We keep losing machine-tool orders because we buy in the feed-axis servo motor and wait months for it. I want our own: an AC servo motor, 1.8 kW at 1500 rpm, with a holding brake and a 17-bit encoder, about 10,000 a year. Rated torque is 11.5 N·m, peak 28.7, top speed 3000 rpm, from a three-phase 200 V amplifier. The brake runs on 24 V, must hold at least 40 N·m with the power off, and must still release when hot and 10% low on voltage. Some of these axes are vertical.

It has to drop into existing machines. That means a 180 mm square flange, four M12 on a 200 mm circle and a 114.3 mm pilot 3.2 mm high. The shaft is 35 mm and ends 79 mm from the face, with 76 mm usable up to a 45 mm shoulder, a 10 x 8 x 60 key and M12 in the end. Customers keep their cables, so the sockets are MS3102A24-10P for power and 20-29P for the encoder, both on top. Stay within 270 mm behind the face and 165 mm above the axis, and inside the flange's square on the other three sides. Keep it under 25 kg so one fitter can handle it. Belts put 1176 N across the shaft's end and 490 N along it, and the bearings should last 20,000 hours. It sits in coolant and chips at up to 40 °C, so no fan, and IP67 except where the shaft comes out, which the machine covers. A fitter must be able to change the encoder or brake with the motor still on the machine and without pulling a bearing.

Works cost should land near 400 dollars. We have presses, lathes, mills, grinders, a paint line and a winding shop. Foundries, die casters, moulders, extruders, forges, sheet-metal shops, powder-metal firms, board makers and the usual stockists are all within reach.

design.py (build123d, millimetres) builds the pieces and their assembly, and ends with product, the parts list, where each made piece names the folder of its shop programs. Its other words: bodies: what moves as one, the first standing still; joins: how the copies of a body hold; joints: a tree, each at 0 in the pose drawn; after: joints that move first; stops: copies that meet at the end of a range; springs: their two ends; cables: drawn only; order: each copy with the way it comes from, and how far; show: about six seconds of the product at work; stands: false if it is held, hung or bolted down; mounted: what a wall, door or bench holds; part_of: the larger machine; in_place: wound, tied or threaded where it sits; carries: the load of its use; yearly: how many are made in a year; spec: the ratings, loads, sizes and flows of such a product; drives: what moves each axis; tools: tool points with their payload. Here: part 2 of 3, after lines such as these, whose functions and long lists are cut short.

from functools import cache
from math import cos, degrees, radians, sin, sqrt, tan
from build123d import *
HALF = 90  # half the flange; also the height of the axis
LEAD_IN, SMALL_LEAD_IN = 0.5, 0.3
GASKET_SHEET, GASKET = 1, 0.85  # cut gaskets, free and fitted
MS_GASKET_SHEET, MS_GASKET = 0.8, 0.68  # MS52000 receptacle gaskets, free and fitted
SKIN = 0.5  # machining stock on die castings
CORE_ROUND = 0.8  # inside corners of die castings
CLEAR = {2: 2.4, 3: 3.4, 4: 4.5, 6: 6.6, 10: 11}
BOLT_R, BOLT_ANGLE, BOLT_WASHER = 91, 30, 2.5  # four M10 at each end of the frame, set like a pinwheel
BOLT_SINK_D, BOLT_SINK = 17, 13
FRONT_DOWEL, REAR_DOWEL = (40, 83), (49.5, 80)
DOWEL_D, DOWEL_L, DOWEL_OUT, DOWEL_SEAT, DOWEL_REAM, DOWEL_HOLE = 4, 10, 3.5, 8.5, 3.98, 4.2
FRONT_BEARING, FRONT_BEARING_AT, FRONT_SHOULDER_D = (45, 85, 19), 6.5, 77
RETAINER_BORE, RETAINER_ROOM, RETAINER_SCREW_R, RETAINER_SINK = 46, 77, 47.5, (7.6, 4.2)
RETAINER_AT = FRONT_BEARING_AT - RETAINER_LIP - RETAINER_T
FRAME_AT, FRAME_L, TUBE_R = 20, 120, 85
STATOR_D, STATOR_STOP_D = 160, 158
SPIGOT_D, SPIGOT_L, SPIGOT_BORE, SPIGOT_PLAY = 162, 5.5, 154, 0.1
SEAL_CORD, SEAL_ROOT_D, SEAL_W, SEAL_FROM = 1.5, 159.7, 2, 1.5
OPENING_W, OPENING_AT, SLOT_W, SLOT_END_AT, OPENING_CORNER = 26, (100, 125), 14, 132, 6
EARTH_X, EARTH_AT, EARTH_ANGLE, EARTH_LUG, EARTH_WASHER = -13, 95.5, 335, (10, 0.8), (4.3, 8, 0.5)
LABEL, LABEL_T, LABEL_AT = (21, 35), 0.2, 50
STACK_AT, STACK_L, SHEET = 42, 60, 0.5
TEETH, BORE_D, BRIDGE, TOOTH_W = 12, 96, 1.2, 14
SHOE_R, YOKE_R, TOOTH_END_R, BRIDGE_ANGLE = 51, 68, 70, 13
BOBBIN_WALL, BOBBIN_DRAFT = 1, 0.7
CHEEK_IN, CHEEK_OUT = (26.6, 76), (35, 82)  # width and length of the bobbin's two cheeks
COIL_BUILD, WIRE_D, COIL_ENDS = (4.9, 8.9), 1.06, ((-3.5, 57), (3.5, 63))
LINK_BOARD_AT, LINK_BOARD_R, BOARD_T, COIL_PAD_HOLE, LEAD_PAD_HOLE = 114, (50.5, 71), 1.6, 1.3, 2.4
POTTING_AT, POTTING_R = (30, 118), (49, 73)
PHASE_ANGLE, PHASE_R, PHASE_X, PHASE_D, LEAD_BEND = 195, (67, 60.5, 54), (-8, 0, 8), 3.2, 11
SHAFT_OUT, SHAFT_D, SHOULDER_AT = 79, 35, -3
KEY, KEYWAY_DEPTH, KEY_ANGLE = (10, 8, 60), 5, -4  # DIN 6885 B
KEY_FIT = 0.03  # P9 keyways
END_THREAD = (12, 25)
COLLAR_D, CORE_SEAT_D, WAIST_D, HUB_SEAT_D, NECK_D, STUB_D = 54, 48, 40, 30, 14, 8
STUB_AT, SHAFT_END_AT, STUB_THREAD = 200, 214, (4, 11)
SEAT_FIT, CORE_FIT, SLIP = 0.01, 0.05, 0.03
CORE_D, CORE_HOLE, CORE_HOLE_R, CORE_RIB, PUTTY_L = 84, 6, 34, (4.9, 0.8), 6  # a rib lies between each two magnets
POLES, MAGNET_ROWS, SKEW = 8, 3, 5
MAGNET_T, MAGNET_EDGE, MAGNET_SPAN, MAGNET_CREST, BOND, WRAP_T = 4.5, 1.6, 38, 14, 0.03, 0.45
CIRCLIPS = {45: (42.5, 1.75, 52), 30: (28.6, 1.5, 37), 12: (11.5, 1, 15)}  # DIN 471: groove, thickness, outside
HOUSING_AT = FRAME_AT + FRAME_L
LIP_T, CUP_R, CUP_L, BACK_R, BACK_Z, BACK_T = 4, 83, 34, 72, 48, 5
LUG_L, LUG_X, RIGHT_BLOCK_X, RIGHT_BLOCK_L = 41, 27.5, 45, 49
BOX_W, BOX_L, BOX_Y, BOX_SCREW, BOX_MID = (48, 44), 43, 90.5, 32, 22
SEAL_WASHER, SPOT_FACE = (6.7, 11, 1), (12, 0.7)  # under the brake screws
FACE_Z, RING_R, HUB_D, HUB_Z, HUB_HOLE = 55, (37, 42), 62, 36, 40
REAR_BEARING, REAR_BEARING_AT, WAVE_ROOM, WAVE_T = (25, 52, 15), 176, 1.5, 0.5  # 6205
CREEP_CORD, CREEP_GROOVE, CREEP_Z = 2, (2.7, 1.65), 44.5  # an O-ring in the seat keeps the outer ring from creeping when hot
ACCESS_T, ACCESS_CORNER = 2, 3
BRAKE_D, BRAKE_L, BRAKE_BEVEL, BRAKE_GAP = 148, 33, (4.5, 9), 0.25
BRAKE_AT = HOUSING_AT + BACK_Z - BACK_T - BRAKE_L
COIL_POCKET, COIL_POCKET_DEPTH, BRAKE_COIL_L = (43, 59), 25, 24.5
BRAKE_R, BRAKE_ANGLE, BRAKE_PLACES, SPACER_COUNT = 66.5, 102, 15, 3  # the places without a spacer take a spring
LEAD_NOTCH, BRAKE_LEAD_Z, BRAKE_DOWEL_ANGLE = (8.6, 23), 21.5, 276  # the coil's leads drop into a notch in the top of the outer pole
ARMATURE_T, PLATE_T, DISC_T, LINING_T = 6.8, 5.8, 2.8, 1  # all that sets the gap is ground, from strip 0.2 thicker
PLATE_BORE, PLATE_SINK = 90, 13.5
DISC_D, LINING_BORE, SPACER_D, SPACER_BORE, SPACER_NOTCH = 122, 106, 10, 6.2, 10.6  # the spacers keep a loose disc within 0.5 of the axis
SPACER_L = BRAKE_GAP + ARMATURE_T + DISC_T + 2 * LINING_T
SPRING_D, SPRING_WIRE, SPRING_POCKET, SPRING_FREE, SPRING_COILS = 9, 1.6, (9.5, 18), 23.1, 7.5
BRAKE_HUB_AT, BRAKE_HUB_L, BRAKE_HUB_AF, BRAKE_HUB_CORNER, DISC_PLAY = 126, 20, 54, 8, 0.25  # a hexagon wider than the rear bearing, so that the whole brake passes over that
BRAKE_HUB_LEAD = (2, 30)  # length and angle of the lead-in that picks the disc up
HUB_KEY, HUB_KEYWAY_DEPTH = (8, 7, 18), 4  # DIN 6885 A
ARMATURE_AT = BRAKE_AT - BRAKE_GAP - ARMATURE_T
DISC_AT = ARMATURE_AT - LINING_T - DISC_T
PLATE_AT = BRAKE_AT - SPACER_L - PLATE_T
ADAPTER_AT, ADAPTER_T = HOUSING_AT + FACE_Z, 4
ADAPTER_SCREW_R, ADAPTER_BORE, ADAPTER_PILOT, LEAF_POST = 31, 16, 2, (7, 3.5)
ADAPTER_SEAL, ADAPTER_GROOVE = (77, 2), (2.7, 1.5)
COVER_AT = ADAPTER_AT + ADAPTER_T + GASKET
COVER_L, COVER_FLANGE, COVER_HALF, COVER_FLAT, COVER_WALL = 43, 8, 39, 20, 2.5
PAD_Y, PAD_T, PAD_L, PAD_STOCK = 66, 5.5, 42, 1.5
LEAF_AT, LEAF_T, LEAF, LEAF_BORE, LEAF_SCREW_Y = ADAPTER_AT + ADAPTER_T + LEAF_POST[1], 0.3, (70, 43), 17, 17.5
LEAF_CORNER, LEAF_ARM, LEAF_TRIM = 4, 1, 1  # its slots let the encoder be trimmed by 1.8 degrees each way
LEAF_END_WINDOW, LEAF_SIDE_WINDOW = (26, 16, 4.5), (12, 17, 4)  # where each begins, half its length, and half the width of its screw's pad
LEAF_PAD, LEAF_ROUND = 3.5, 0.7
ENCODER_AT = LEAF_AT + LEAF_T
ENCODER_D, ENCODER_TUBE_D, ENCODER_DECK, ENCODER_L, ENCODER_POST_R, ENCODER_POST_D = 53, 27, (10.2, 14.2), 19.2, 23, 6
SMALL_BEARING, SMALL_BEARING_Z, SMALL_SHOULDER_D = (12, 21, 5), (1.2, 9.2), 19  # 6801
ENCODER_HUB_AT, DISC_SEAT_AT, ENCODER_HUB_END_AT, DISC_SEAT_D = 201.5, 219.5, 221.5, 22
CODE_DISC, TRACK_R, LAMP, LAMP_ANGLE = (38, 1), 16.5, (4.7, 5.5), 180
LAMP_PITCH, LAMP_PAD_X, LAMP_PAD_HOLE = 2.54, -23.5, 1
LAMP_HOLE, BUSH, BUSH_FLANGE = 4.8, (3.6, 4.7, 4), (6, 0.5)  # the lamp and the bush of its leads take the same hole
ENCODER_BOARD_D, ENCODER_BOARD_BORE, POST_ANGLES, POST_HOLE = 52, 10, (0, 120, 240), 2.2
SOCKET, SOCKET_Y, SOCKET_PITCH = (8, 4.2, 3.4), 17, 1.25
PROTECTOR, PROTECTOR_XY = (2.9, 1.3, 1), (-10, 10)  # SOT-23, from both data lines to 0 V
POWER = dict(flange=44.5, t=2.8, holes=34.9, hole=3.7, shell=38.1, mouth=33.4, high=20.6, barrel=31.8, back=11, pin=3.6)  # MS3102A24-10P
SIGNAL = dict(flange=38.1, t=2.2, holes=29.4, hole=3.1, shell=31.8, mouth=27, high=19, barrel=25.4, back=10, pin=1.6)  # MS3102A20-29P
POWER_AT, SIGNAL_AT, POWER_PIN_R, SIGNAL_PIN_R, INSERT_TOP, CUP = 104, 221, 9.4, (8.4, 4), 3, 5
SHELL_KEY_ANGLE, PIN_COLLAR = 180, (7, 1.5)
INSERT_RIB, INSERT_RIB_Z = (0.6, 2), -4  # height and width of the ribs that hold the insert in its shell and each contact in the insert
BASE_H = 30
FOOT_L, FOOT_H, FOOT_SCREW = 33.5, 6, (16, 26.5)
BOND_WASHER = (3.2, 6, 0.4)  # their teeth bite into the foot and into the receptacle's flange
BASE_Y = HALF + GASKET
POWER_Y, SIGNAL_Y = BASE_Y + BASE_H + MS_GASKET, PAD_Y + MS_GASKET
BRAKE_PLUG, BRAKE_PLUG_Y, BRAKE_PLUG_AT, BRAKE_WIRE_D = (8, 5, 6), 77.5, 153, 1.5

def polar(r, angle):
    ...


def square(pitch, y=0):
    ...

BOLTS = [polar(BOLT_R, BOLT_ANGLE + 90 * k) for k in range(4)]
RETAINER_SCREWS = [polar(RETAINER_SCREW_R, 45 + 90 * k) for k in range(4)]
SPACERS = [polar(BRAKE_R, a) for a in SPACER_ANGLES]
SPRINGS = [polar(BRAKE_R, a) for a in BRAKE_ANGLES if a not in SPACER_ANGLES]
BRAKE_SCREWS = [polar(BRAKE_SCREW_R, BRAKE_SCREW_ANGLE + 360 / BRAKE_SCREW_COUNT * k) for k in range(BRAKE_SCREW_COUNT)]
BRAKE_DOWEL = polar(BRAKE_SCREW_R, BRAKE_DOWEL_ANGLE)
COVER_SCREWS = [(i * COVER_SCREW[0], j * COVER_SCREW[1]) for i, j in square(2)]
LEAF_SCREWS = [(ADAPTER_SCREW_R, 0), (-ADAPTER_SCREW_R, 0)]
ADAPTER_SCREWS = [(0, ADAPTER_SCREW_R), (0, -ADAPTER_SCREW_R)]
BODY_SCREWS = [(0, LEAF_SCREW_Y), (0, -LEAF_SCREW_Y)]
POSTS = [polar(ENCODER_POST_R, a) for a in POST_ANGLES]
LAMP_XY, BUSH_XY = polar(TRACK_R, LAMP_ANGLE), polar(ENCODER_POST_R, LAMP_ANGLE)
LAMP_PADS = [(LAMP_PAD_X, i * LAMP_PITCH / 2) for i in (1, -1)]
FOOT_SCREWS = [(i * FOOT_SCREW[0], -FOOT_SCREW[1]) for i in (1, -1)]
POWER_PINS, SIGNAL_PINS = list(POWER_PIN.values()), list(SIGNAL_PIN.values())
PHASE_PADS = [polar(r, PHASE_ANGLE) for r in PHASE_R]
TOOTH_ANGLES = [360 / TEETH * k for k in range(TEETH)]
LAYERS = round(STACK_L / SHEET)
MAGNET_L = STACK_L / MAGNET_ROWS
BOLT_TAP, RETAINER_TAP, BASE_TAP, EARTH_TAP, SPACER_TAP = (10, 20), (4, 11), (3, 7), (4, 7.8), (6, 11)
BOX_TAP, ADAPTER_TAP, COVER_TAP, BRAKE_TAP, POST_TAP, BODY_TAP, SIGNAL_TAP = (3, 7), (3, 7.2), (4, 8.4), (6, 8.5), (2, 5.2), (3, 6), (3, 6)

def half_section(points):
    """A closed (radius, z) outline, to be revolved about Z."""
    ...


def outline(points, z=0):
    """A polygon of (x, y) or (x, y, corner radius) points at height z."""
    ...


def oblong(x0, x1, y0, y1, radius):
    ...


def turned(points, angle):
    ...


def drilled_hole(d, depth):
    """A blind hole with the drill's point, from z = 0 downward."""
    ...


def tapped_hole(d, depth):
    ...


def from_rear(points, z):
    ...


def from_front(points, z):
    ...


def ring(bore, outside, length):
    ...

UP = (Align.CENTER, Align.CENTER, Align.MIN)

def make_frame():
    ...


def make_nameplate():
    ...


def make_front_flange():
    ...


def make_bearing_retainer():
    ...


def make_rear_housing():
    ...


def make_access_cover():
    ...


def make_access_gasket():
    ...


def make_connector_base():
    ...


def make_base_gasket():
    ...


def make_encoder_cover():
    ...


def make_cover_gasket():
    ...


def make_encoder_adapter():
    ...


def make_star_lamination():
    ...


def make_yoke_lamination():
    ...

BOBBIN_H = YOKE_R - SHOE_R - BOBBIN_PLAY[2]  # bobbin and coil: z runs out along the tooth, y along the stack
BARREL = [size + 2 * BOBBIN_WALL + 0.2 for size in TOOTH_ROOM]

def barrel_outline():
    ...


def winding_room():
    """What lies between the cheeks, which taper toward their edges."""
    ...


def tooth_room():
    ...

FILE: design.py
def make_bobbin():
    with BuildPart() as bobbin:
        with BuildSketch():
            RectangleRounded(*CHEEK_IN, 5)
        extrude(amount=BOBBIN_H / 2)
        with BuildSketch(Plane.XY.offset(BOBBIN_H / 2)):
            RectangleRounded(*CHEEK_OUT, 8)
        extrude(amount=BOBBIN_H / 2)
        add(winding_room(), mode=Mode.SUBTRACT)
        add(tooth_room(), mode=Mode.SUBTRACT)
    return bobbin.part


@cache
def coil_body():
    """The outside of a winding, which builds up toward the yoke, and its two wire ends."""
    reach = LINK_BOARD_AT + BOARD_T + 0.8 - STACK_AT - STACK_L / 2
    with BuildPart() as body:
        for z, build in zip((BOBBIN_WALL + 0.1, BOBBIN_H - BOBBIN_WALL - 0.1), COIL_BUILD):
            with BuildSketch(Plane.XY.offset(z)):
                RectangleRounded(BARREL[0] + 2 * build, BARREL[1] + 2 * build, build + 1)
        loft()
        with BuildSketch(Plane.XZ.offset(STACK_L / 2 + 3)):
            with Locations(*[(x, r - SHOE_R) for x, r in COIL_ENDS]):
                Circle(WIRE_D / 2)
        extrude(amount=reach - STACK_L / 2 - 3)
    return body.part


def make_coil():
    with BuildPart() as coil:
        add(coil_body())
        extrude(outline(barrel_outline()), amount=BOBBIN_H, mode=Mode.SUBTRACT)
    return coil.part


def on_tooth(angle):
    return Rot(0, 0, angle) * Pos(0, SHOE_R, STACK_AT + STACK_L / 2) * Rot(-90, 0, 0)


COIL_PADS = [turned(COIL_ENDS, a) for a in TOOTH_ANGLES]


def make_connection_board():
    with BuildPart() as board:
        add(ring(2 * LINK_BOARD_R[0], 2 * LINK_BOARD_R[1], BOARD_T))
        with Locations(*[p for pair in COIL_PADS for p in pair]):
            Hole(COIL_PAD_HOLE / 2)
        with Locations(*PHASE_PADS):
            Hole(LEAD_PAD_HOLE / 2)
    return board.part


def make_potting():
    """Resin round the end turns and the board; in the slots it is only a film between neighbouring coils."""
    with BuildPart() as wound:
        add(coil_body())
        with BuildSketch():
            RectangleRounded(*CHEEK_IN, 5)
        extrude(amount=BOBBIN_WALL + 0.1)
        with BuildSketch(Plane.XY.offset(BOBBIN_H)):
            RectangleRounded(*CHEEK_OUT, 8)
        extrude(amount=-BOBBIN_WALL - 0.1)
    with BuildPart() as potting:
        with Locations((0, 0, POTTING_AT[0])):
            add(ring(2 * POTTING_R[0], 2 * POTTING_R[1], POTTING_AT[1] - POTTING_AT[0]))
        with BuildPart(mode=Mode.SUBTRACT):
            with Locations((0, 0, STACK_AT)):
                Cylinder(STATOR_D / 2, STACK_L, align=UP)
            with BuildSketch(Plane.XY.offset(STACK_AT)):
                with PolarLocations((SHOE_R + YOKE_R) / 2 + 1.5, TEETH, 180 / TEETH):
                    Rectangle(YOKE_R - SHOE_R, 3)
            extrude(amount=STACK_L, mode=Mode.SUBTRACT)
        with Locations(*[on_tooth(a) for a in TOOTH_ANGLES]):
            add(wound.part, mode=Mode.SUBTRACT)
        with Locations((0, 0, LINK_BOARD_AT)):
            add(ring(2 * LINK_BOARD_R[0], 2 * LINK_BOARD_R[1], BOARD_T), mode=Mode.SUBTRACT)
        with from_rear(PHASE_PADS, POTTING_AT[1]):
            Hole(PHASE_D / 2 + BOND, POTTING_AT[1] - LINK_BOARD_AT - 1)
    return potting.part


# ---------------------------------------------------------------- rotor
def circlip_groove(d, face, way, r):
    """A DIN 471 groove that starts at face, in a seat of radius r, listed from front to rear."""
    root, far = CIRCLIPS[d][0] / 2, face + way * (CIRCLIPS[d][1] + 0.1)
    return [(r, min(face, far)), (root, min(face, far)), (root, max(face, far)), (r, max(face, far))]


def step_up(r, z):
    return [(r - LEAD_IN, z), (r, z + LEAD_IN)]


def step_down(r, z):
    return [(r, z - LEAD_IN), (r - LEAD_IN, z)]


def shaft_profile():
    """From the drive end to the encoder's stub."""
    front, rear, core = (FRONT_BEARING[0] + SEAT_FIT) / 2, (REAR_BEARING[0] + SEAT_FIT) / 2, (CORE_SEAT_D + CORE_FIT) / 2
    hub, stub, collar_at = (HUB_SEAT_D - SLIP) / 2, (STUB_D - SLIP) / 2, FRONT_BEARING_AT + FRONT_BEARING[2]
    neck_at = REAR_BEARING_AT + REAR_BEARING[2] + 1
    return [(SHAFT_D / 2 - 1, -SHAFT_OUT), (SHAFT_D / 2, 1 - SHAFT_OUT), (SHAFT_D / 2, SHOULDER_AT), *step_up(front, SHOULDER_AT), *circlip_groove(45, FRONT_BEARING_AT, -1, front),
            (front, collar_at), *step_up(COLLAR_D / 2, collar_at), *step_down(COLLAR_D / 2, STACK_AT), (core, STACK_AT), *step_down(core, STACK_AT + STACK_L + 1),
            (WAIST_D / 2, STACK_AT + STACK_L + 1), *step_down(WAIST_D / 2, BRAKE_HUB_AT), (hub, BRAKE_HUB_AT), *circlip_groove(30, BRAKE_HUB_AT + BRAKE_HUB_L, 1, hub),
            *step_down(hub, REAR_BEARING_AT), (rear, REAR_BEARING_AT), *step_down(rear, neck_at), (NECK_D / 2, neck_at),
            *step_down(NECK_D / 2, STUB_AT), (stub, STUB_AT), *step_down(stub, SHAFT_END_AT)]


HUB_KEY_AT = BRAKE_HUB_AT + BRAKE_HUB_L / 2


def make_shaft():
    with BuildPart() as shaft:
        revolve(half_section([(0, -SHAFT_OUT), *shaft_profile(), (0, SHAFT_END_AT)]), Axis.Z)
        with BuildSketch(Plane.XZ.offset(KEYWAY_DEPTH - SHAFT_D / 2)):
            with Locations((0, KEY[2] / 2 - SHAFT_OUT)):
                SlotCenterToCenter(KEY[2], KEY[0] - KEY_FIT, rotation=90)
        extrude(amount=-KEY[1], mode=Mode.SUBTRACT)
        with BuildSketch(Plane.XZ.offset(HUB_KEYWAY_DEPTH - HUB_SEAT_D / 2)):
            with Locations((0, HUB_KEY_AT)):
                SlotCenterToCenter(HUB_KEY[2] - HUB_KEY[0], HUB_KEY[0] - KEY_FIT, rotation=90)
        extrude(amount=-HUB_KEY[1], mode=Mode.SUBTRACT)
        with from_front([(0, 0)], -SHAFT_OUT):
            add(tapped_hole(*END_THREAD), mode=Mode.SUBTRACT)
        with from_rear([(0, 0)], SHAFT_END_AT):
            add(tapped_hole(*STUB_THREAD), mode=Mode.SUBTRACT)
    return shaft.part


def make_output_key():
    with BuildPart() as key:
        Box(*KEY, align=(Align.CENTER, Align.MIN, Align.MIN))
        chamfer(key.edges().filter_by(Axis.Z), 0.4)
    return key.part


def make_hub_key():
    with BuildPart() as key:
        with BuildSketch(Plane.XZ):
            SlotOverall(HUB_KEY[2], HUB_KEY[0], rotation=90)
        extrude(amount=-HUB_KEY[1])
    return key.part


CORE_HOLE_PITCH = 360 / POLES - SKEW  # nine holes to eight poles: a ring that is pinned one hole further on staggers its row of magnets
CORE_HOLES = [polar(CORE_HOLE_R, CORE_HOLE_PITCH * k) for k in range(round(360 / CORE_HOLE_PITCH))]


def core_outline():
    with BuildSketch() as shape:
        Circle(CORE_D / 2)
        with PolarLocations(CORE_D / 2, POLES, 180 / POLES):
            RectangleRounded(2 * CORE_RIB[1], CORE_RIB[0], 0.3)
    return shape.sketch


def make_rotor_core():
    """One of three like rings, each under a row of magnets."""
    with BuildPart() as core:
        extrude(core_outline(), amount=MAGNET_L)
        Hole(CORE_SEAT_D / 2)
        chamfer(core.edges().filter_by(GeomType.CIRCLE).filter_by(lambda edge: abs(edge.radius - CORE_SEAT_D / 2) < 0.01), LEAD_IN)
        with Locations(*CORE_HOLES):
            Hole(CORE_HOLE / 2)
    return core.part


def make_balance_weight():
    # putty in a hole at each end of the core; the balancing machine says which hole and how much
    with BuildPart() as putty:
        Cylinder(CORE_HOLE / 2 - BOND, PUTTY_L, align=UP)
    return putty.part


def make_magnet():
    r = CORE_D / 2 + BOND
    edge, crest = MAGNET_SPAN / 2, MAGNET_CREST / 2
    with BuildPart() as magnet:
        with BuildSketch():
            with BuildLine():
                ThreePointArc(polar(r, -edge), (r, 0), polar(r, edge))
                top = ThreePointArc(polar(r + MAGNET_T, -crest), (r + MAGNET_T, 0), polar(r + MAGNET_T, crest))
                for end, way in ((0, -1), (1, 1)):
                    TangentArc(top @ end, polar(r + MAGNET_EDGE, way * edge), tangent=(top % end) * way)
                    Line(polar(r + MAGNET_EDGE, way * edge), polar(r, way * edge))
            make_face()
        extrude(amount=MAGNET_L, dir=(0, 0, 1))
    return magnet.part


def make_magnet_wrap():
    inside = CORE_D + 2 * (MAGNET_T + 2 * BOND)
    return ring(inside, inside + 2 * WRAP_T, STACK_L)


# ---------------------------------------------------------------- brake
def make_brake_magnet():
    bore, r = HUB_D / 2, BRAKE_D / 2
    with BuildPart() as magnet:
        revolve(half_section([(bore + LEAD_IN, 0), (COIL_POCKET[0], 0), (COIL_POCKET[0], COIL_POCKET_DEPTH), (COIL_POCKET[1], COIL_POCKET_DEPTH), (COIL_POCKET[1], 0),
                              *step_up(r, 0), (r, BRAKE_L - BRAKE_BEVEL[1]), (r - BRAKE_BEVEL[0], BRAKE_L),
                              (bore + LEAD_IN, BRAKE_L), (bore, BRAKE_L - LEAD_IN), (bore, LEAD_IN)]), Axis.Z)
        with Locations((0, BRAKE_R, 0)):
            Box(LEAD_NOTCH[0], r - COIL_POCKET[1] + 4, LEAD_NOTCH[1], align=UP, mode=Mode.SUBTRACT)
        with from_front(SPRINGS, 0):
            Hole(SPRING_POCKET[0] / 2, SPRING_POCKET[1])
        with from_front(SPACERS, 0):
            add(tapped_hole(*SPACER_TAP), mode=Mode.SUBTRACT)
        with from_rear(BRAKE_SCREWS, BRAKE_L):
            add(tapped_hole(*BRAKE_TAP), mode=Mode.SUBTRACT)
        with from_rear([BRAKE_DOWEL], BRAKE_L):
            add(drilled_hole(DOWEL_REAM, DOWEL_SEAT), mode=Mode.SUBTRACT)
    return magnet.part


def make_brake_coil():
    return ring(2 * COIL_POCKET[0] + 0.4, 2 * COIL_POCKET[1] - 0.4, BRAKE_COIL_L)


def make_brake_armature():
    with BuildPart() as armature:
        add(ring(HUB_D, BRAKE_D, ARMATURE_T))
        with BuildSketch():
            with PolarLocations(BRAKE_R + 5, len(SPACERS), BRAKE_ANGLE):
                SlotCenterToCenter(10, SPACER_NOTCH)
        extrude(amount=ARMATURE_T, mode=Mode.SUBTRACT)
    return armature.part


def make_brake_plate():
    with BuildPart() as plate:
        add(ring(PLATE_BORE, BRAKE_D, PLATE_T))
        with from_front(SPACERS, 0):
            CounterSinkHole(CLEAR[6] / 2, PLATE_SINK / 2, counter_sink_angle=90)
    return plate.part


def make_brake_spacer():
    return ring(SPACER_BORE, SPACER_D, SPACER_L)


def make_brake_spring():
    return ring(SPRING_D - 2 * SPRING_WIRE, SPRING_D, SPRING_POCKET[1] + BRAKE_GAP)


def hub_hexagon(play=0):
    corner = (BRAKE_HUB_AF + play) / 2 / cos(radians(30))
    return [(*polar(corner, 30 + 60 * k), BRAKE_HUB_CORNER + play / 2) for k in range(6)]


def make_brake_disc():
    with BuildPart() as disc:
        Cylinder(DISC_D / 2, DISC_T, align=UP)
        extrude(outline(hub_hexagon(DISC_PLAY)), amount=DISC_T, mode=Mode.SUBTRACT)
    return disc.part


def make_brake_lining():
    return ring(LINING_BORE, DISC_D, LINING_T)


def brake_hub_bore(stock=0):
    with BuildSketch() as bore:
        Circle(HUB_SEAT_D / 2 - stock)
        Rectangle(HUB_KEY[0] + 0.04, HUB_SEAT_D / 2 + HUB_KEY[1] - HUB_KEYWAY_DEPTH + 0.3, align=(Align.CENTER, Align.MIN))
    return bore.sketch


@cache
def brake_hub_outside():
    """z = 0 is the rear end, which has the lead-in."""
    lead, angle = BRAKE_HUB_LEAD
    with BuildPart() as hub:
        extrude(outline(hub_hexagon(), lead), amount=BRAKE_HUB_L - lead)
        extrude(-outline(hub_hexagon(), lead), amount=lead, taper=angle)
    return hub.part


def make_brake_hub():
    with BuildPart() as hub:
        add(brake_hub_outside())
        Hole(HUB_SEAT_D / 2)
        chamfer(hub.edges().group_by(Axis.Z)[-1].sort_by(SortBy.LENGTH)[-1], LEAD_IN)
        extrude(brake_hub_bore(), amount=BRAKE_HUB_L, mode=Mode.SUBTRACT)
    return hub.part


# ---------------------------------------------------------------- encoder
@cache
def encoder_casting():
    deck, top = ENCODER_DECK
    tube, front, seat = ENCODER_TUBE_D / 2, SMALL_BEARING_Z[0], SMALL_SHOULDER_D / 2 - SKIN
    with BuildPart() as casting:
        with BuildSketch(Plane.XZ):
            add(outline([(seat - 0.5, front), (tube, front), (tube + 0.4, deck, CORE_ROUND), (ENCODER_D / 2, deck), (ENCODER_D / 2 - 0.2, top), (seat + 0.1, top)]))
        revolve(axis=Axis.Z)
        with BuildSketch(Plane.XY.offset(deck + 1)):
            for x, y in BODY_SCREWS:
                SlotCenterPoint((x, 0.95 * y), (x, y), 7)
        extrude(amount=-deck - 1, taper=2)
        with from_rear(POSTS, top - 1):
            Cone(ENCODER_POST_D / 2, ENCODER_POST_D / 2 - 0.25, ENCODER_L - top + 1, align=UP)
    return casting.part


def encoder_bore():
    """From the rear: two bearing seats with a shoulder between them."""
    seat, shoulder, (front, rear), top = (SMALL_BEARING[1] + BOND) / 2, SMALL_SHOULDER_D / 2, SMALL_BEARING_Z, ENCODER_DECK[1]
    return [(seat + SMALL_LEAD_IN, top), (seat, top - SMALL_LEAD_IN), (seat, rear), (shoulder, rear), (shoulder, front + SMALL_BEARING[2]),
            (seat, front + SMALL_BEARING[2]), (seat, front + SMALL_LEAD_IN), (seat + SMALL_LEAD_IN, front)]


def make_encoder_body():
    with BuildPart() as body:
        add(encoder_casting())
        revolve(half_section([(0, ENCODER_DECK[1]), *encoder_bore(), (0, SMALL_BEARING_Z[0])]), Axis.Z, mode=Mode.SUBTRACT)
        with from_rear(POSTS, ENCODER_L):
            add(tapped_hole(*POST_TAP), mode=Mode.SUBTRACT)
        with from_front(BODY_SCREWS, 0):
            add(tapped_hole(*BODY_TAP), mode=Mode.SUBTRACT)
        with from_rear([LAMP_XY, BUSH_XY], 0):
            Hole(LAMP_HOLE / 2)
    return body.part


def encoder_hub_profile():
    """Outside, from the front; z counts from the hub's front end."""
    r, at = (SMALL_BEARING[0] - BOND) / 2, ENCODER_AT - ENCODER_HUB_AT
    stop, seat, end = at + SMALL_BEARING_Z[1] + SMALL_BEARING[2], DISC_SEAT_AT - ENCODER_HUB_AT, ENCODER_HUB_END_AT - ENCODER_HUB_AT
    return [(r - SMALL_LEAD_IN, 0), (r, SMALL_LEAD_IN), *circlip_groove(12, at + SMALL_BEARING_Z[0], -1, r), (r, stop), (r + 1, stop), (r + 1, stop + 0.5), (DISC_SEAT_D / 2, stop + 0.5),
            (DISC_SEAT_D / 2, seat), (r - BOND, seat), (r - BOND, end - SMALL_LEAD_IN), (r - BOND - SMALL_LEAD_IN, end)]


def make_encoder_hub():
    end, floor = ENCODER_HUB_END_AT - ENCODER_HUB_AT, SHAFT_END_AT - ENCODER_HUB_AT
    with BuildPart() as hub:
        revolve(half_section([*encoder_hub_profile(), (CLEAR[4] / 2, end), (CLEAR[4] / 2, floor), (STUB_D / 2, floor), (STUB_D / 2, SMALL_LEAD_IN), (STUB_D / 2 + SMALL_LEAD_IN, 0)]), Axis.Z)
    return hub.part


def make_code_disc():
    return ring(SMALL_BEARING[0], *CODE_DISC)


def leaf_outline():
    return oblong(-LEAF[0] / 2, LEAF[0] / 2, -LEAF[1] / 2, LEAF[1] / 2, LEAF_CORNER)


def leaf_window(edge, screw_r, start, half, pad):
    """A window that leaves only a thin arm along the edge at x = edge, and the pad of a screw in its middle."""
    arm, tip = edge - LEAF_ARM, screw_r - LEAF_PAD
    corners = [(start, -half), (arm, -half), (arm, -pad), (tip, -pad), (tip, pad), (arm, pad), (arm, half), (start, half)]
    return [(x, y, LEAF_ROUND) for x, y in corners]


LEAF_WINDOWS = [*(turned(leaf_window(LEAF[0] / 2, ADAPTER_SCREW_R, *LEAF_END_WINDOW), angle) for angle in (0, 180)),
                *(turned(leaf_window(LEAF[1] / 2, LEAF_SCREW_Y, *LEAF_SIDE_WINDOW), angle) for angle in (90, 270))]


def make_encoder_leaf():
    """A cross coupling: the arms at its ends give along x and those at its sides along y, with about 0.1 kN/mm, while it stays stiff against turning."""
    with BuildPart() as leaf:
        extrude(outline(leaf_outline()), amount=LEAF_T)
        for points in LEAF_WINDOWS:
            extrude(outline(points), amount=LEAF_T, mode=Mode.SUBTRACT)
        Hole(LEAF_BORE / 2)
        with Locations(*BODY_SCREWS):
            Hole(CLEAR[3] / 2)
        with BuildSketch():
            with Locations(*LEAF_SCREWS):
                SlotCenterToCenter(2 * LEAF_TRIM, CLEAR[3], rotation=90)
        extrude(amount=LEAF_T, mode=Mode.SUBTRACT)
    return leaf.part


def make_encoder_board():
    with BuildPart() as board:
        add(ring(ENCODER_BOARD_BORE, ENCODER_BOARD_D, BOARD_T))
        with Locations(*POSTS):
            Hole(POST_HOLE / 2)
        with Locations(*LAMP_PADS):
            Hole(LAMP_PAD_HOLE / 2)
    return board.part


def make_lamp():
    """z = 0 is the face of its rim, which lies against the encoder body."""
    with BuildPart() as lamp:
        Cylinder(LAMP[0] / 2, LAMP[1], align=UP)
        fillet(lamp.edges().sort_by(Axis.Z)[-1], 1.5)
        Cylinder(LAMP[0] / 2 + 0.3, 0.3, align=(Align.CENTER, Align.CENTER, Align.MAX))
        with GridLocations(0, LAMP_PITCH, 1, 2):
            Cylinder(0.25, 2.5, align=(Align.CENTER, Align.CENTER, Align.MAX))
    return lamp.part


def make_lead_bush():
    bore, outside, length = BUSH
    with BuildPart() as bush:
        Cylinder(outside / 2, length, align=UP)
        Cylinder(BUSH_FLANGE[0] / 2, BUSH_FLANGE[1], align=(Align.CENTER, Align.CENTER, Align.MAX))
        Hole(bore / 2)
    return bush.part


def make_harness_socket():
    with BuildPart() as socket:
        Box(*SOCKET, align=UP)
        with Locations((0, 0.5, 0.5)):
            Box(SOCKET[0] - 1.6, SOCKET[1] - 1, SOCKET[2] - 1, align=UP, mode=Mode.SUBTRACT)
            Box(2.2, SOCKET[1] - 1, SOCKET[2], align=UP, mode=Mode.SUBTRACT)
    return socket.part


def make_harness_plug():
    with BuildPart() as plug:
        with Locations((0, 1.5, 0.55)):
            Box(SOCKET[0] - 1.7, SOCKET[1] + 1, SOCKET[2] - 1.1, align=UP)
            Box(2, SOCKET[1] + 1, SOCKET[2] - 0.55, align=UP)  # the key
    return plug.part


def make_surge_protector():
    with BuildPart() as protector:
        Box(*PROTECTOR, align=UP)
        with Locations((-0.95, -0.9), (0.95, -0.9), (0, 0.9)):  # its legs
            Box(0.4, 0.6, 0.15, align=UP)
    return protector.part


def make_brake_socket():
    w, h, l = BRAKE_PLUG
    with BuildPart() as socket:
        Box(w, h, l, align=UP)
        with BuildSketch():
            Trapezoid(w - 1.4, h - 1.4, 75)
        extrude(amount=l - 2, mode=Mode.SUBTRACT)
    return socket.part


def make_brake_plug():
    w, h, l = BRAKE_PLUG
    with BuildPart() as plug:
        Box(w, h, l - 2, align=(Align.CENTER, Align.CENTER, Align.MAX))
        with BuildSketch():
            Trapezoid(w - 1.5, h - 1.5, 75)
        extrude(amount=l - 2)
    return plug.part


# ---------------------------------------------------------------- bought parts
def retaining_rib(d):
    with BuildPart() as rib:
        with Locations((0, 0, INSERT_RIB_Z)):
            Cylinder(d / 2 + INSERT_RIB[0], INSERT_RIB[1])
    return rib.part


def receptacle(size):
    """Box-mounting receptacle; z = 0 is the back of its flange."""
    top = size["t"] + size["high"]
    with BuildPart() as shell:
        with BuildSketch():
            RectangleRounded(size["flange"], size["flange"], 4)
        extrude(amount=size["t"])
        r, mouth, back = size["shell"] / 2, size["mouth"] / 2, size["barrel"] / 2
        revolve(half_section([(0, -size["back"]), (back, -size["back"]), (back, 1), (r - 0.8, 1), (r - 0.8, size["t"] + 3), (r, size["t"] + 3.8),
                              (r, top - 0.8), (r - 0.8, top), (0, top)]), Axis.Z)
        revolve(half_section([(0, -size["back"]), (back - 1.5, -size["back"]), (back - 1.5, INSERT_TOP), (mouth, INSERT_TOP),
                              (mouth, top - 0.4), (mouth + 0.4, top), (0, top)]), Axis.Z, mode=Mode.SUBTRACT)
        add(retaining_rib(size["barrel"] - 3), mode=Mode.SUBTRACT)
        with Locations((*polar(mouth, SHELL_KEY_ANGLE), INSERT_TOP)):
            Box(3, 2.4, top - INSERT_TOP - 2, align=UP)  # the key
        with Locations(*square(size["holes"])):
            Hole(size["hole"] / 2)
    return shell.part


def insert(size, pins, collar=None):
    with BuildPart() as body:
        with Locations((0, 0, -size["back"])):
            Cylinder(size["barrel"] / 2 - 1.5, size["back"] + INSERT_TOP, align=UP)
        add(retaining_rib(size["barrel"] - 3))
        if collar:
            with from_rear(pins, INSERT_TOP):
                Cone(collar[0] / 2, collar[0] / 2 - 0.5, collar[1], align=UP)
        with Locations(*pins):
            Hole(size["pin"] / 2)
            add(retaining_rib(size["pin"]), mode=Mode.SUBTRACT)
    return body.part


def contact(size):
    with BuildPart() as pin:
        with Locations((0, 0, -size["back"] - CUP)):
            Cylinder(size["pin"] / 2, size["back"] + CUP + size["t"] + size["high"] - 4, align=UP)
        fillet(pin.edges().sort_by(Axis.Z)[-1], 0.45 * size["pin"])
        add(retaining_rib(size["pin"]))
    return pin.part


def receptacle_gasket(size):
    with BuildPart() as gasket:
        with BuildSketch():
            RectangleRounded(size["flange"], size["flange"], 4)
            Circle(size["barrel"] / 2 + 0.3, mode=Mode.SUBTRACT)
            with Locations(*square(size["holes"])):
                Circle(size["hole"] / 2, mode=Mode.SUBTRACT)
        extrude(amount=MS_GASKET_SHEET)
    return gasket.part


def shank(d, length):
    return [(d / 2, 0.6 - length), (d / 2 - 0.6 * min(d / 5, 1), -length), (0, -length)]


def cap_screw(d, length):
    head, key = {4: (7, 3), 6: (10, 5), 10: (16, 8)}[d]
    with BuildPart() as screw:
        revolve(half_section([(0, d), (head / 2 - d / 11, d), (head / 2, 0.9 * d), (head / 2, 0), (d / 2, 0), *shank(d, length)]), Axis.Z)
        with BuildSketch(Plane.XY.offset(d)):
            RegularPolygon(key / 2, 6, major_radius=False)
        extrude(amount=-0.55 * d, mode=Mode.SUBTRACT)
    return screw.part


def countersunk_screw(d, length):
    head = 2.24 * d
    with BuildPart() as screw:
        revolve(half_section([(0, 0), (head / 2, 0), (d / 2, (d - head) / 2), *shank(d, length)]), Axis.Z)
        with BuildSketch():
            RegularPolygon(d / 3, 6, major_radius=False)
        extrude(amount=-0.44 * d, mode=Mode.SUBTRACT)
    return screw.part


def pan_screw(d, length):
    head, high = {2: (4, 1.6), 3: (5.6, 2.4), 4: (8, 3.1)}[d]
    with BuildPart() as screw:
        Cylinder(head / 2, high, align=UP)
        fillet(screw.edges().sort_by(Axis.Z)[-1], 0.55 * high)
        revolve(half_section([(0, 0), (d / 2, 0), *shank(d, length)]), Axis.Z)
        with BuildSketch(Plane.XY.offset(high)):
            Rectangle(d, d / 4)
            Rectangle(d / 4, d)
        extrude(amount=-0.6 * high, mode=Mode.SUBTRACT)
    return screw.part


def dowel():
    with BuildPart() as pin:
        Cylinder(DOWEL_D / 2, DOWEL_L, align=UP)
        chamfer(pin.edges().filter_by(GeomType.CIRCLE), 0.4)
    return pin.part


def bearing_ring(size, outer):
    bore, outside, width = size
    split_d, edge, ball_r = bore + 0.32 * (outside - bore), min(width / 16, 1), 0.15 * (outside - bore)
    with BuildPart() as part:
        if outer:
            land, r, i = (outside - 0.3 * (outside - bore)) / 2, outside / 2, split_d / 2 + 0.05
            revolve(half_section([(i, edge / 2), (land, edge / 2), (land, 0), (r - edge, 0), (r, edge), (r, width - edge), (r - edge, width), (land, width),
                                  (land, width - edge / 2), (i, width - edge / 2)]), Axis.Z)
        else:
            r = bore / 2
            revolve(half_section([(r + edge, 0), (split_d / 2, 0), (split_d / 2, width), (r + edge, width), (r, width - edge), (r, edge)]), Axis.Z)
        with Locations((0, 0, width / 2)):
            Torus((bore + outside) / 4, ball_r if outer else ball_r + 0.05, mode=Mode.ADD if outer else Mode.SUBTRACT)
    return part.part


def circlip(d):
    groove, thick, outside = CIRCLIPS[d]
    with BuildPart() as clip:
        add(ring(groove, outside, thick))
        Box(d / 8, outside, 2 * thick, align=(Align.CENTER, Align.MAX, Align.CENTER), mode=Mode.SUBTRACT)
    return clip.part


def wave_spring():
    rise, r = WAVE_ROOM + 0.2 - WAVE_T, REAR_BEARING[1] / 2 - 2.6
    with BuildPart() as wave:
        for angle in range(0, 121, 10):
            with BuildSketch(Plane.XZ.rotated((0, 0, angle))):
                with Locations((r, WAVE_T / 2 - 0.1 + rise * (1 - cos(radians(3 * angle))) / 2)):
                    Rectangle(4.4, WAVE_T)
        loft()
    with BuildPart() as spring:
        with PolarLocations(0, 3):
            add(wave.part)
    return spring.part


def o_ring(bore, cord):
    with BuildPart() as seal:
        Torus((bore + cord) / 2, cord / 2)
    return seal.part


def earth_lug():
    with BuildPart() as lug:
        with BuildSketch():
            Circle(4)
            Rectangle(EARTH_LUG[0], 4, align=(Align.MIN, Align.CENTER))
            Circle(2.15, mode=Mode.SUBTRACT)
        extrude(amount=EARTH_LUG[1])
        with BuildSketch(Plane.YZ.offset(EARTH_LUG[0] - 4.5)):
            with Locations((0, 2.2)):
                Circle(2.1)
        extrude(amount=4.5)
    return lug.part


# ---------------------------------------------------------------- places
MOTOR = Pos(0, 0, HALF) * Rot(90, 0, 0)
ROTOR = MOTOR * Rot(0, 0, KEY_ANGLE)


def at(z, xy=(0, 0)):
    return MOTOR * Pos(*xy, z)


def facing_front(z, xy):
    return at(z, xy) * Rot(180, 0, 0)


def on_rotor(z, y=0):
    return ROTOR * Pos(0, y, z)


def on_row(row):
    return on_rotor(STACK_AT + row * MAGNET_L) * Rot(0, 0, CORE_HOLE_PITCH * (1 - row))


def on_top(z, y, xy=(0, 0)):
    return Pos(xy[0], xy[1] - z, HALF + y)


BOX_AT = HOUSING_AT + BOX_MID
SPOT_FACE_AT = HOUSING_AT + BACK_Z - SPOT_FACE[1]
SQUEEZE, MS_SQUEEZE = (GASKET_SHEET - GASKET) / 2, (MS_GASKET_SHEET - MS_GASKET) / 2  # a gasket is drawn free, so far into each face
SEAL_MID = SEAL_FROM + SEAL_W / 2
ENCODER_BOARD_AT = ENCODER_AT + ENCODER_L
EARTH_LUG_Y = HALF + EARTH_WASHER[2]

BOND_SEATS = [*((POWER_Y + POWER["t"], xy) for xy in square(POWER["holes"])), *((BASE_Y + FOOT_H, xy) for xy in FOOT_SCREWS)]

if __name__ == "__main__":
    star, yoke, bobbin, coil, magnet = make_star_lamination(), make_yoke_lamination(), make_bobbin(), make_coil(), make_magnet()
    spacer, spring, lining, pin = make_brake_spacer(), make_brake_spring(), make_brake_lining(), dowel()
    front_bolt, rear_bolt, washer, seal_washer = cap_screw(10, 25), cap_screw(10, 60), ring(10.2, 16, BOLT_WASHER), ring(*SEAL_WASHER)
    retainer_screw, cover_screw, brake_screw, plate_screw = cap_screw(4, 12), cap_screw(4, 20), cap_screw(6, 12), countersunk_screw(6, 25)
    long_screw, foot_screw, lid_screw, small_screw = pan_screw(3, 40), pan_screw(3, 12), pan_screw(3, 8), pan_screw(3, 5)
    leaf_screw, adapter_screw, board_screw = pan_screw(3, 14), pan_screw(3, 10), pan_screw(2, 6)
    small_inner, small_outer, frame_seal = bearing_ring(SMALL_BEARING, False), bearing_ring(SMALL_BEARING, True), o_ring(159, SEAL_CORD)
    power_pin, signal_pin, core, putty, bond_washer = contact(POWER), contact(SIGNAL), make_rotor_core(), make_balance_weight(), ring(*BOND_WASHER)
    assembly = Compound(children=[
        at(FRAME_AT) * make_frame(),  # Frame-1
        at(0) * make_front_flange(),  # Front flange-1
        at(RETAINER_AT) * make_bearing_retainer(),  # Bearing retainer-1
        at(HOUSING_AT) * make_rear_housing(),  # Rear housing-1
        at(ADAPTER_AT) * make_encoder_adapter(),  # Encoder adapter-1
        at(ADAPTER_AT + ADAPTER_T - SQUEEZE) * make_cover_gasket(),  # Cover gasket-1
        at(COVER_AT) * make_encoder_cover(),  # Encoder cover-1
        on_top(BOX_AT, BOX_Y - SQUEEZE) * make_access_gasket(),  # Access gasket-1
        on_top(BOX_AT, BOX_Y + GASKET) * make_access_cover(),  # Access cover-1
        on_top(POWER_AT, HALF - SQUEEZE) * make_base_gasket(),  # Base gasket-1
        on_top(POWER_AT, BASE_Y) * make_connector_base(),  # Connector base-1
        on_top(LABEL_AT, HALF) * make_nameplate(),  # Nameplate-1
        *[at(STACK_AT + k * SHEET) * star for k in range(LAYERS)],  # Star lamination
        *[at(STACK_AT + k * SHEET) * yoke for k in range(LAYERS)],  # Yoke lamination
        *[MOTOR * on_tooth(a) * bobbin for a in TOOTH_ANGLES],  # Bobbin
        *[MOTOR * on_tooth(a) * coil for a in TOOTH_ANGLES],  # Stator coil
        at(LINK_BOARD_AT) * make_connection_board(),  # Connection board-1
        at(0) * make_potting(),  # Potting-1
        on_rotor(0) * make_shaft(),  # Shaft-1
        on_rotor(-SHAFT_OUT, SHAFT_D / 2 - KEYWAY_DEPTH) * make_output_key(),  # Output key-1
        *[on_row(row) * core for row in range(MAGNET_ROWS)],  # Rotor core
        *[on_row(row) * Rot(0, 0, 360 / POLES * k) * magnet for row in range(MAGNET_ROWS) for k in range(POLES)],  # Rotor magnet
        on_rotor(STACK_AT) * make_magnet_wrap(),  # Magnet wrap-1
        *[on_rotor(z) * Pos(*CORE_HOLES[2]) * putty for z in (STACK_AT, STACK_AT + STACK_L - PUTTY_L)],  # Balance weight
        on_rotor(FRONT_BEARING_AT) * bearing_ring(FRONT_BEARING, False),  # Front bearing inner ring-1
        at(FRONT_BEARING_AT) * bearing_ring(FRONT_BEARING, True),  # Front bearing outer ring-1
        on_rotor(FRONT_BEARING_AT - CIRCLIPS[45][1]) * circlip(45),  # Front circlip-1
        on_rotor(REAR_BEARING_AT) * bearing_ring(REAR_BEARING, False),  # Rear bearing inner ring-1
        at(REAR_BEARING_AT) * bearing_ring(REAR_BEARING, True),  # Rear bearing outer ring-1
        at(REAR_BEARING_AT + REAR_BEARING[2]) * wave_spring(),  # Wave spring-1
        on_rotor(HUB_KEY_AT, HUB_SEAT_D / 2 - HUB_KEYWAY_DEPTH) * make_hub_key(),  # Hub key-1
        on_rotor(BRAKE_HUB_AT + BRAKE_HUB_L) * Rot(0, 180, 0) * make_brake_hub(),  # Brake hub-1
        on_rotor(BRAKE_HUB_AT + BRAKE_HUB_L) * circlip(30),  # Hub circlip-1
        on_rotor(DISC_AT) * make_brake_disc(),  # Brake disc-1
        *[on_rotor(z) * lining for z in (DISC_AT - LINING_T, DISC_AT + DISC_T)],  # Brake lining
        at(PLATE_AT) * make_brake_plate(),  # Brake plate-1
        at(ARMATURE_AT) * make_brake_armature(),  # Brake armature-1
        at(BRAKE_AT) * make_brake_magnet(),  # Brake magnet-1
        at(BRAKE_AT + COIL_POCKET_DEPTH - BRAKE_COIL_L) * make_brake_coil(),  # Brake coil-1
        *[at(BRAKE_AT - SPACER_L, xy) * spacer for xy in SPACERS],  # Brake spacer
        *[at(BRAKE_AT - BRAKE_GAP, xy) * spring for xy in SPRINGS],  # Brake spring
        *[facing_front(PLATE_AT, xy) * plate_screw for xy in SPACERS],  # Brake plate screw
        *[at(SPOT_FACE_AT, xy) * seal_washer for xy in BRAKE_SCREWS],  # Seal washer
        *[at(SPOT_FACE_AT + SEAL_WASHER[2], xy) * brake_screw for xy in BRAKE_SCREWS],  # Brake screw
        at(BRAKE_PLUG_AT + 4, (0, BRAKE_PLUG_Y)) * make_brake_socket(),  # Brake socket-1
        at(BRAKE_PLUG_AT + 4, (0, BRAKE_PLUG_Y)) * make_brake_plug(),  # Brake plug-1
        at(LEAF_AT) * make_encoder_leaf(),  # Encoder leaf-1
        at(ENCODER_AT) * make_encoder_body(),  # Encoder body-1
        on_rotor(ENCODER_HUB_AT) * make_encoder_hub(),  # Encoder hub-1
        on_rotor(DISC_SEAT_AT) * make_code_disc(),  # Code disc-1
        *[on_rotor(ENCODER_AT + z) * small_inner for z in SMALL_BEARING_Z],  # Encoder bearing inner ring
        *[at(ENCODER_AT + z) * small_outer for z in SMALL_BEARING_Z],  # Encoder bearing outer ring
        on_rotor(ENCODER_AT + SMALL_BEARING_Z[0] - CIRCLIPS[12][1]) * circlip(12),  # Encoder circlip-1
        on_rotor(ENCODER_HUB_END_AT) * cap_screw(4, 16),  # Encoder hub screw-1
        at(ENCODER_AT + ENCODER_DECK[0], LAMP_XY) * make_lamp(),  # Encoder lamp-1
        at(ENCODER_AT + ENCODER_DECK[0], BUSH_XY) * make_lead_bush(),  # Lead bush-1
        at(ENCODER_BOARD_AT) * make_encoder_board(),  # Encoder board-1
        at(ENCODER_BOARD_AT + BOARD_T, (0, SOCKET_Y)) * make_harness_socket(),  # Harness socket-1
        at(ENCODER_BOARD_AT + BOARD_T, (0, SOCKET_Y)) * make_harness_plug(),  # Harness plug-1
        at(ENCODER_BOARD_AT + BOARD_T, PROTECTOR_XY) * make_surge_protector(),  # Surge protector-1
        *[at(ENCODER_BOARD_AT + BOARD_T, xy) * board_screw for xy in POSTS],  # Board screw
        *[facing_front(LEAF_AT, xy) * small_screw for xy in BODY_SCREWS],  # Encoder body screw
        *[at(ENCODER_AT, xy) * leaf_screw for xy in LEAF_SCREWS],  # Leaf screw
        *[at(ADAPTER_AT + ADAPTER_T, xy) * adapter_screw for xy in ADAPTER_SCREWS],  # Adapter screw
        *[at(COVER_AT + COVER_FLANGE, xy) * cover_screw for xy in COVER_SCREWS],  # Cover screw
        on_top(POWER_AT, BASE_Y + BASE_H - MS_SQUEEZE) * receptacle_gasket(POWER),  # Power gasket-1
        on_top(POWER_AT, POWER_Y) * receptacle(POWER),  # Power receptacle-1
        on_top(POWER_AT, POWER_Y) * insert(POWER, POWER_PINS, PIN_COLLAR),  # Power insert-1
        *[on_top(POWER_AT, POWER_Y, xy) * power_pin for xy in POWER_PINS],  # Power contact
        on_top(SIGNAL_AT, PAD_Y - MS_SQUEEZE) * receptacle_gasket(SIGNAL),  # Signal gasket-1
        on_top(SIGNAL_AT, SIGNAL_Y) * receptacle(SIGNAL),  # Signal receptacle-1
        on_top(SIGNAL_AT, SIGNAL_Y) * insert(SIGNAL, SIGNAL_PINS),  # Signal insert-1
        *[on_top(SIGNAL_AT, SIGNAL_Y, xy) * signal_pin for xy in SIGNAL_PINS],  # Signal contact
        *[on_top(POWER_AT, y, xy) * bond_washer for y, xy in BOND_SEATS],  # Bonding washer
        *[on_top(POWER_AT, y + BOND_WASHER[2], xy) * long_screw for y, xy in BOND_SEATS[:4]],  # Power screw
        *[on_top(POWER_AT, y + BOND_WASHER[2], xy) * foot_screw for y, xy in BOND_SEATS[4:]],  # Foot screw
        *[on_top(BOX_AT, BOX_Y + GASKET + ACCESS_T, xy) * lid_screw for xy in square(BOX_SCREW)],  # Access screw
        *[on_top(SIGNAL_AT, SIGNAL_Y + SIGNAL["t"], xy) * lid_screw for xy in square(SIGNAL["holes"])],  # Signal screw
        on_top(EARTH_AT, HALF, (EARTH_X, 0)) * ring(*EARTH_WASHER),  # Earth washer-1
        on_top(EARTH_AT, EARTH_LUG_Y, (EARTH_X, 0)) * Rot(0, 0, -EARTH_ANGLE) * earth_lug(),  # Earth lug-1
        on_top(EARTH_AT, EARTH_LUG_Y + EARTH_LUG[1], (EARTH_X, 0)) * pan_screw(4, 8),  # Earth screw-1
        *[facing_front(BOLT_SINK - BOLT_WASHER, xy) * front_bolt for xy in BOLTS],  # Front bolt
        *[at(HOUSING_AT + LUG_L + BOLT_WASHER, xy) * rear_bolt for xy in BOLTS],  # Rear bolt
        *[at(z, xy) * washer for z in (BOLT_SINK - BOLT_WASHER, HOUSING_AT + LUG_L) for xy in BOLTS],  # Spring washer
        *[facing_front(RETAINER_AT + RETAINER_SINK[1], xy) * retainer_screw for xy in RETAINER_SCREWS],  # Retainer screw
        at(FRAME_AT - DOWEL_OUT, FRONT_DOWEL) * pin,  # Dowel-1
        at(HOUSING_AT + DOWEL_OUT - DOWEL_L, REAR_DOWEL) * pin,  # Dowel-2
        at(BRAKE_AT + BRAKE_L + DOWEL_OUT - 1 - DOWEL_L, BRAKE_DOWEL) * pin,  # Dowel-3
        *[at(z) * frame_seal for z in (FRAME_AT + SEAL_MID, HOUSING_AT - SEAL_MID)],  # Frame O-ring
        at(ADAPTER_AT + ADAPTER_GROOVE[1] / 2) * o_ring(*ADAPTER_SEAL),  # Adapter O-ring-1
        at(HOUSING_AT + CREEP_Z) * o_ring(REAR_BEARING[1], CREEP_CORD),  # Bearing O-ring-1
    ])


def copies(name, count):
    return [f"{name}-{k + 1}" for k in range(count)]


def made(folder, material, finish, **more):
    return {"folder": folder, "material": material, "finish": finish, **more}


def bought(name, material, finish, **more):
    return {"bought": name, "material": material, "finish": finish, **more}


def screw(name, finish):
    return {"bought": name, "finish": finish}


def world(x, y, z):
    return [round(x, 2), round(-z, 2), round(HALF + y, 2)]


def way(x, y, z):
    return [round(x, 3), round(-z, 3), round(y, 3)]


def wire(d, colour, *points):
    return {"d": d, "finish": f"{colour} plastic", "through": [["housing", world(*place), way(*heading)] for place, heading in points]}


def pin_end(z, y, size, xy):
    return (xy[0], y - size["back"] - CUP, z - xy[1])


def phase_lead(r, x, pin, colour):
    """From the board out of the potting, round the rear face to the top, up through the frame, and forward under the rear pins; the sweep is its slack."""
    turn, top = PHASE_ANGLE - degrees(LEAD_BEND / r), 90 + degrees((LEAD_BEND + 1 - x) / r)
    out = [((*polar(r, PHASE_ANGLE), z), (0, 0, 1)) for z in (LINK_BOARD_AT + BOARD_T, POTTING_AT[1])]
    arc = [((*polar(r, a), POTTING_AT[1] + lift), (*polar(1, a - 90), 0)) for a, lift in ((turn, LEAD_BEND), ((turn + top) / 2, 8), (top, 3))]
    rise, cup = (x, STATOR_D / 2, POTTING_AT[1] + 2.5), pin_end(POWER_AT, POWER_Y, POWER, pin)
    middle = [(a + b) / 2 for a, b in zip(rise, cup)]
    return wire(PHASE_D, colour, *out, *arc, (rise, (0, 1, -0.1)), (middle, (0, 0.2, -1)), (cup, (0, 1, 0)))


def earth_lead(pin):
    """A loose half turn round the phases inside the base, so that the receptacle lifts off for soldering."""
    c, s = polar(1, EARTH_ANGLE)
    lug = (EARTH_X + EARTH_LUG[0] * c, EARTH_LUG_Y + 2.2, EARTH_AT + EARTH_LUG[0] * s)
    return wire(2.6, "green", (pin_end(POWER_AT, POWER_Y, POWER, pin), (0, -1, 0)), ((13.5, HALF + 6.5, POWER_AT - 1.5), (0.5, -0.15, -0.85)),
                ((10, HALF + 4.5, POWER_AT - 14), (-0.85, -0.1, -0.5)), (lug, (-c, 0, -s)))


def brake_leads(side, pin):
    """From the coil through its notch to the socket under the access cover; from its plug forward, and up through the hood."""
    x, z, forward, upward = 1.5 * side, BRAKE_AT + BRAKE_LEAD_Z, (0, 0, -1), (0, 1, 0)
    low, rise_at, bend = (BRAKE_D + SPIGOT_BORE) / 4, SLOT_END_AT - 3.5, 5.5  # it passes between the brake and the spigot
    tail = wire(BRAKE_WIRE_D, "blue", ((x, COIL_POCKET[1] - 0.2, z), upward), ((x, BRAKE_PLUG_Y - bend, z), upward), ((x, BRAKE_PLUG_Y, z - bend), forward),
                ((x, BRAKE_PLUG_Y, BRAKE_PLUG_AT + 10), forward))
    cup = pin_end(POWER_AT, POWER_Y, POWER, pin)
    extension = wire(BRAKE_WIRE_D, "blue", ((x, BRAKE_PLUG_Y, BRAKE_PLUG_AT), forward), ((x, low, HOUSING_AT + LIP_T), forward), ((x, low, rise_at + bend), forward),
                     ((x, low + bend, rise_at), upward), ((x, HALF - 1, rise_at), upward), ((x, HALF + 7.5, rise_at - 7.5), ((cup[0] - x) / 15, 0.1, -1)), (cup, upward))
    return [tail, extension]


def lamp_lead(pad):
    """A half turn under the deck, then through its bush to the board."""
    x, y = pad
    front = ENCODER_AT + ENCODER_DECK[0] - 2.5
    return wire(0.8, "orange", ((LAMP_XY[0], y, front), (0, 0, -1)), (((LAMP_XY[0] + x) / 2, y, front - (LAMP_XY[0] - x) / 2), (-1, 0, 0)),
                ((x, y, front), (0, 0, 1)), ((x, y, ENCODER_BOARD_AT), (0, 0, 1)))


def harness_wire(k, pin, colour):
    """A service loop behind the board lets the cover come off far enough to pull the plug."""
    x, y, z = (k - 2) * SOCKET_PITCH, SOCKET_Y + SOCKET[1], ENCODER_BOARD_AT + BOARD_T + SOCKET[2] / 2
    bend, loop, low, fan = 4, 9, -12, z + 2.2 * (5 - k)
    return wire(1, colour, ((x, y, z), (0, 1, 0)), ((x, y + bend, z + bend), (0, 0, 1)), ((x, y, z + 2 * bend), (0, -1, 0)), ((x, low, z + 2 * bend), (0, -1, 0)),
                ((loop, low - loop + x, z + 2 * bend), (1, 0, 0)), ((2 * loop - x, low, z + 2 * bend), (0, 1, 0)), ((2 * loop - x, SOCKET_Y, fan), (0, 1, 0)),
                (pin_end(SIGNAL_AT, SIGNAL_Y, SIGNAL, pin), (0, 1, 0)))


def put(names, direction, travel):
    return {"put": [names] if isinstance(names, str) else names, "from": direction, "travel": travel}


FRONT, REAR, ABOVE = [0, 1, 0], [0, -1, 0], [0, 0, 1]
STARS, YOKES = copies("Star lamination", LAYERS), copies("Yoke lamination", LAYERS)
BOBBINS, COILS, MAGNETS = copies("Bobbin", TEETH), copies("Stator coil", TEETH), copies("Rotor magnet", POLES * MAGNET_ROWS)
POWER_UNIT = ["Power receptacle-1", "Power insert-1", *copies("Power contact", len(POWER_PINS))]
SIGNAL_UNIT = ["Signal receptacle-1", "Signal insert-1", *copies("Signal contact", len(SIGNAL_PINS))]
CORES, WEIGHTS, BOND_WASHERS = copies("Rotor core", MAGNET_ROWS), copies("Balance weight", 2), copies("Bonding washer", len(BOND_SEATS))
BLACK, RUBBER, DARK, BRIGHT = "#1d1d1e paint", "black rubber", "blackened steel", "zinc steel"
POWER_NAME, SIGNAL_NAME = "MS3102A24-10P receptacle, 7 pins 46 A 500 V", "MS3102A20-29P receptacle, 17 pins"
TOP_SPEED = 3000 * 6  # degrees a second

product = {
    "name": "AC servo motor, 1.8 kW, with holding brake and encoder",
    "yearly": 10000,
    "pieces": {
        "Frame": made("frame", "aluminium 6063-T6", BLACK),
        "Front flange": made("front_flange", "aluminium A356", BLACK),
        "Bearing retainer": made("bearing_retainer", "aluminium A380", "aluminium"),
        "Rear housing": made("rear_housing", "aluminium A380", BLACK),
        "Encoder adapter": made("encoder_adapter", "PPS-GF40", "black plastic"),
        "Cover gasket": made("cover_gasket", "rubber NBR", RUBBER),
        "Encoder cover": made("encoder_cover", "aluminium A380", BLACK),
        "Access gasket": made("access_gasket", "rubber NBR", RUBBER),
        "Access cover": made("access_cover", "steel DC01", BLACK),
        "Base gasket": made("base_gasket", "rubber NBR", RUBBER),
        "Connector base": made("connector_base", "aluminium A380", BLACK),
        "Nameplate": made("nameplate", "PET", "#e6e6e2 plastic"),
        "Star lamination": made("star_lamination", "electrical steel M400-50A", "steel"),
        "Yoke lamination": made("yoke_lamination", "electrical steel M400-50A", "steel"),
        "Bobbin": made("bobbin", "PPS-GF40", "black plastic"),
        "Connection board": made("connection_board", "FR4", "green"),
        "Shaft": made("shaft", "steel C45", "steel"),
        "Rotor core": made("rotor_core", "sintered steel", "steel"),
        "Brake hub": made("brake_hub", "sintered steel", "steel"),
        "Brake disc": made("brake_disc", "mild steel S235", "steel"),
        "Brake plate": made("brake_plate", "mild steel S235", DARK),
        "Brake armature": made("brake_armature", "mild steel S235", DARK),
        "Brake magnet": made("brake_magnet", "mild steel S235", DARK),
        "Brake spacer": made("brake_spacer", "sintered steel", "steel"),
        "Brake spring": made("brake_spring", "spring steel", "steel"),
        "Encoder leaf": made("encoder_leaf", "stainless spring steel 301", "stainless steel", flexible=True),
        "Encoder body": made("encoder_body", "aluminium A380", "aluminium"),
        "Encoder hub": made("encoder_hub", "brass C360", "brass"),
        "Encoder board": made("encoder_board", "FR4", "green"),
        "Stator coil": bought("motor winding of enamelled copper wire 1.06 mm, class F, 80 turns", "copper", "copper", grams=112),
        "Potting": bought("filled epoxy potting resin, class F", "epoxy", "#e4e0d6 plastic", grams=310),
        "Rotor magnet": bought("NdFeB N38SH motor magnet segment R42 x 4.5 x 20", "neodymium", "nickel", grams=17),
        "Magnet wrap": bought("resin-impregnated glass banding tape", "glass fibre", "#b3a370 plastic", grams=15),
        "Balance weight": bought("epoxy balancing putty", "epoxy", "#c8502a plastic", grams=0.4),
        "Output key": bought("parallel key DIN 6885 B 10x8x60", "steel C45", "steel"),
        "Hub key": bought("parallel key DIN 6885 A 8x7x18", "steel C45", "steel"),
        "Front bearing inner ring": bought("ball bearing 6209-2RS", "bearing steel 100Cr6", "steel", grams=130),
        "Front bearing outer ring": bought("ball bearing 6209-2RS", "bearing steel 100Cr6", "steel", grams=280),
        "Rear bearing inner ring": {"bought": "BEARING 6205"},
        "Rear bearing outer ring": {"bought": "BEARING 6205"},
        "Encoder bearing inner ring": {"bought": "BEARING 6801"},
        "Encoder bearing outer ring": {"bought": "BEARING 6801"},
        "Front circlip": bought("circlip DIN 471 45x1.75", "spring steel", DARK, flexible=True),
        "Hub circlip": bought("circlip DIN 471 30x1.5", "spring steel", DARK, flexible=True),
        "Encoder circlip": bought("circlip DIN 471 12x1", "spring steel", DARK, flexible=True),
        "Wave spring": bought("bearing preload wave washer 51x42x0.5, 3.5 high when free", "spring steel", DARK, flexible=True),
        "Brake lining": bought("asbestos-free holding-brake friction ring 122x106x1, static friction 0.35 to 0.45, ground to 0.02", "friction compound", "#5a4a3c plastic", grams=6),
        "Brake coil": bought("brake solenoid winding 24 V DC 18.5 W, 1160 turns of enamelled copper wire 0.51 mm (AWG 24), 31 ohm", "copper", "copper", grams=690),
        "Brake socket": bought("keyed 2-pole wire socket 5 A", "PA6", "white plastic", grams=1),
        "Brake plug": bought("keyed 2-pole wire plug 5 A", "PA6", "white plastic", grams=1),
        "Code disc": bought("glass encoder code disc 38x12x1: 2048 lines, index, and commutation tracks U, V, W for 8 poles", "glass", "clear", grams=3),
        "Encoder lamp": bought("infrared LED 850 nm with collimating lens, TO-46, 50 mA", "brass", "gold", grams=0.4),
        "Lead bush": bought("flanged insulating cable bush 3.6x4.7x4", "PA6", "white plastic"),
        "Harness socket": bought("keyed 5-pole board socket, 1.25 pitch", "PA6", "white plastic", grams=0.3),
        "Harness plug": bought("keyed 5-pole wire plug, 1.25 pitch", "PA6", "white plastic", grams=0.2),
        "Surge protector": bought("RS-485 surge protector diode array SM712, SOT-23", "epoxy", "black plastic", grams=0.01),
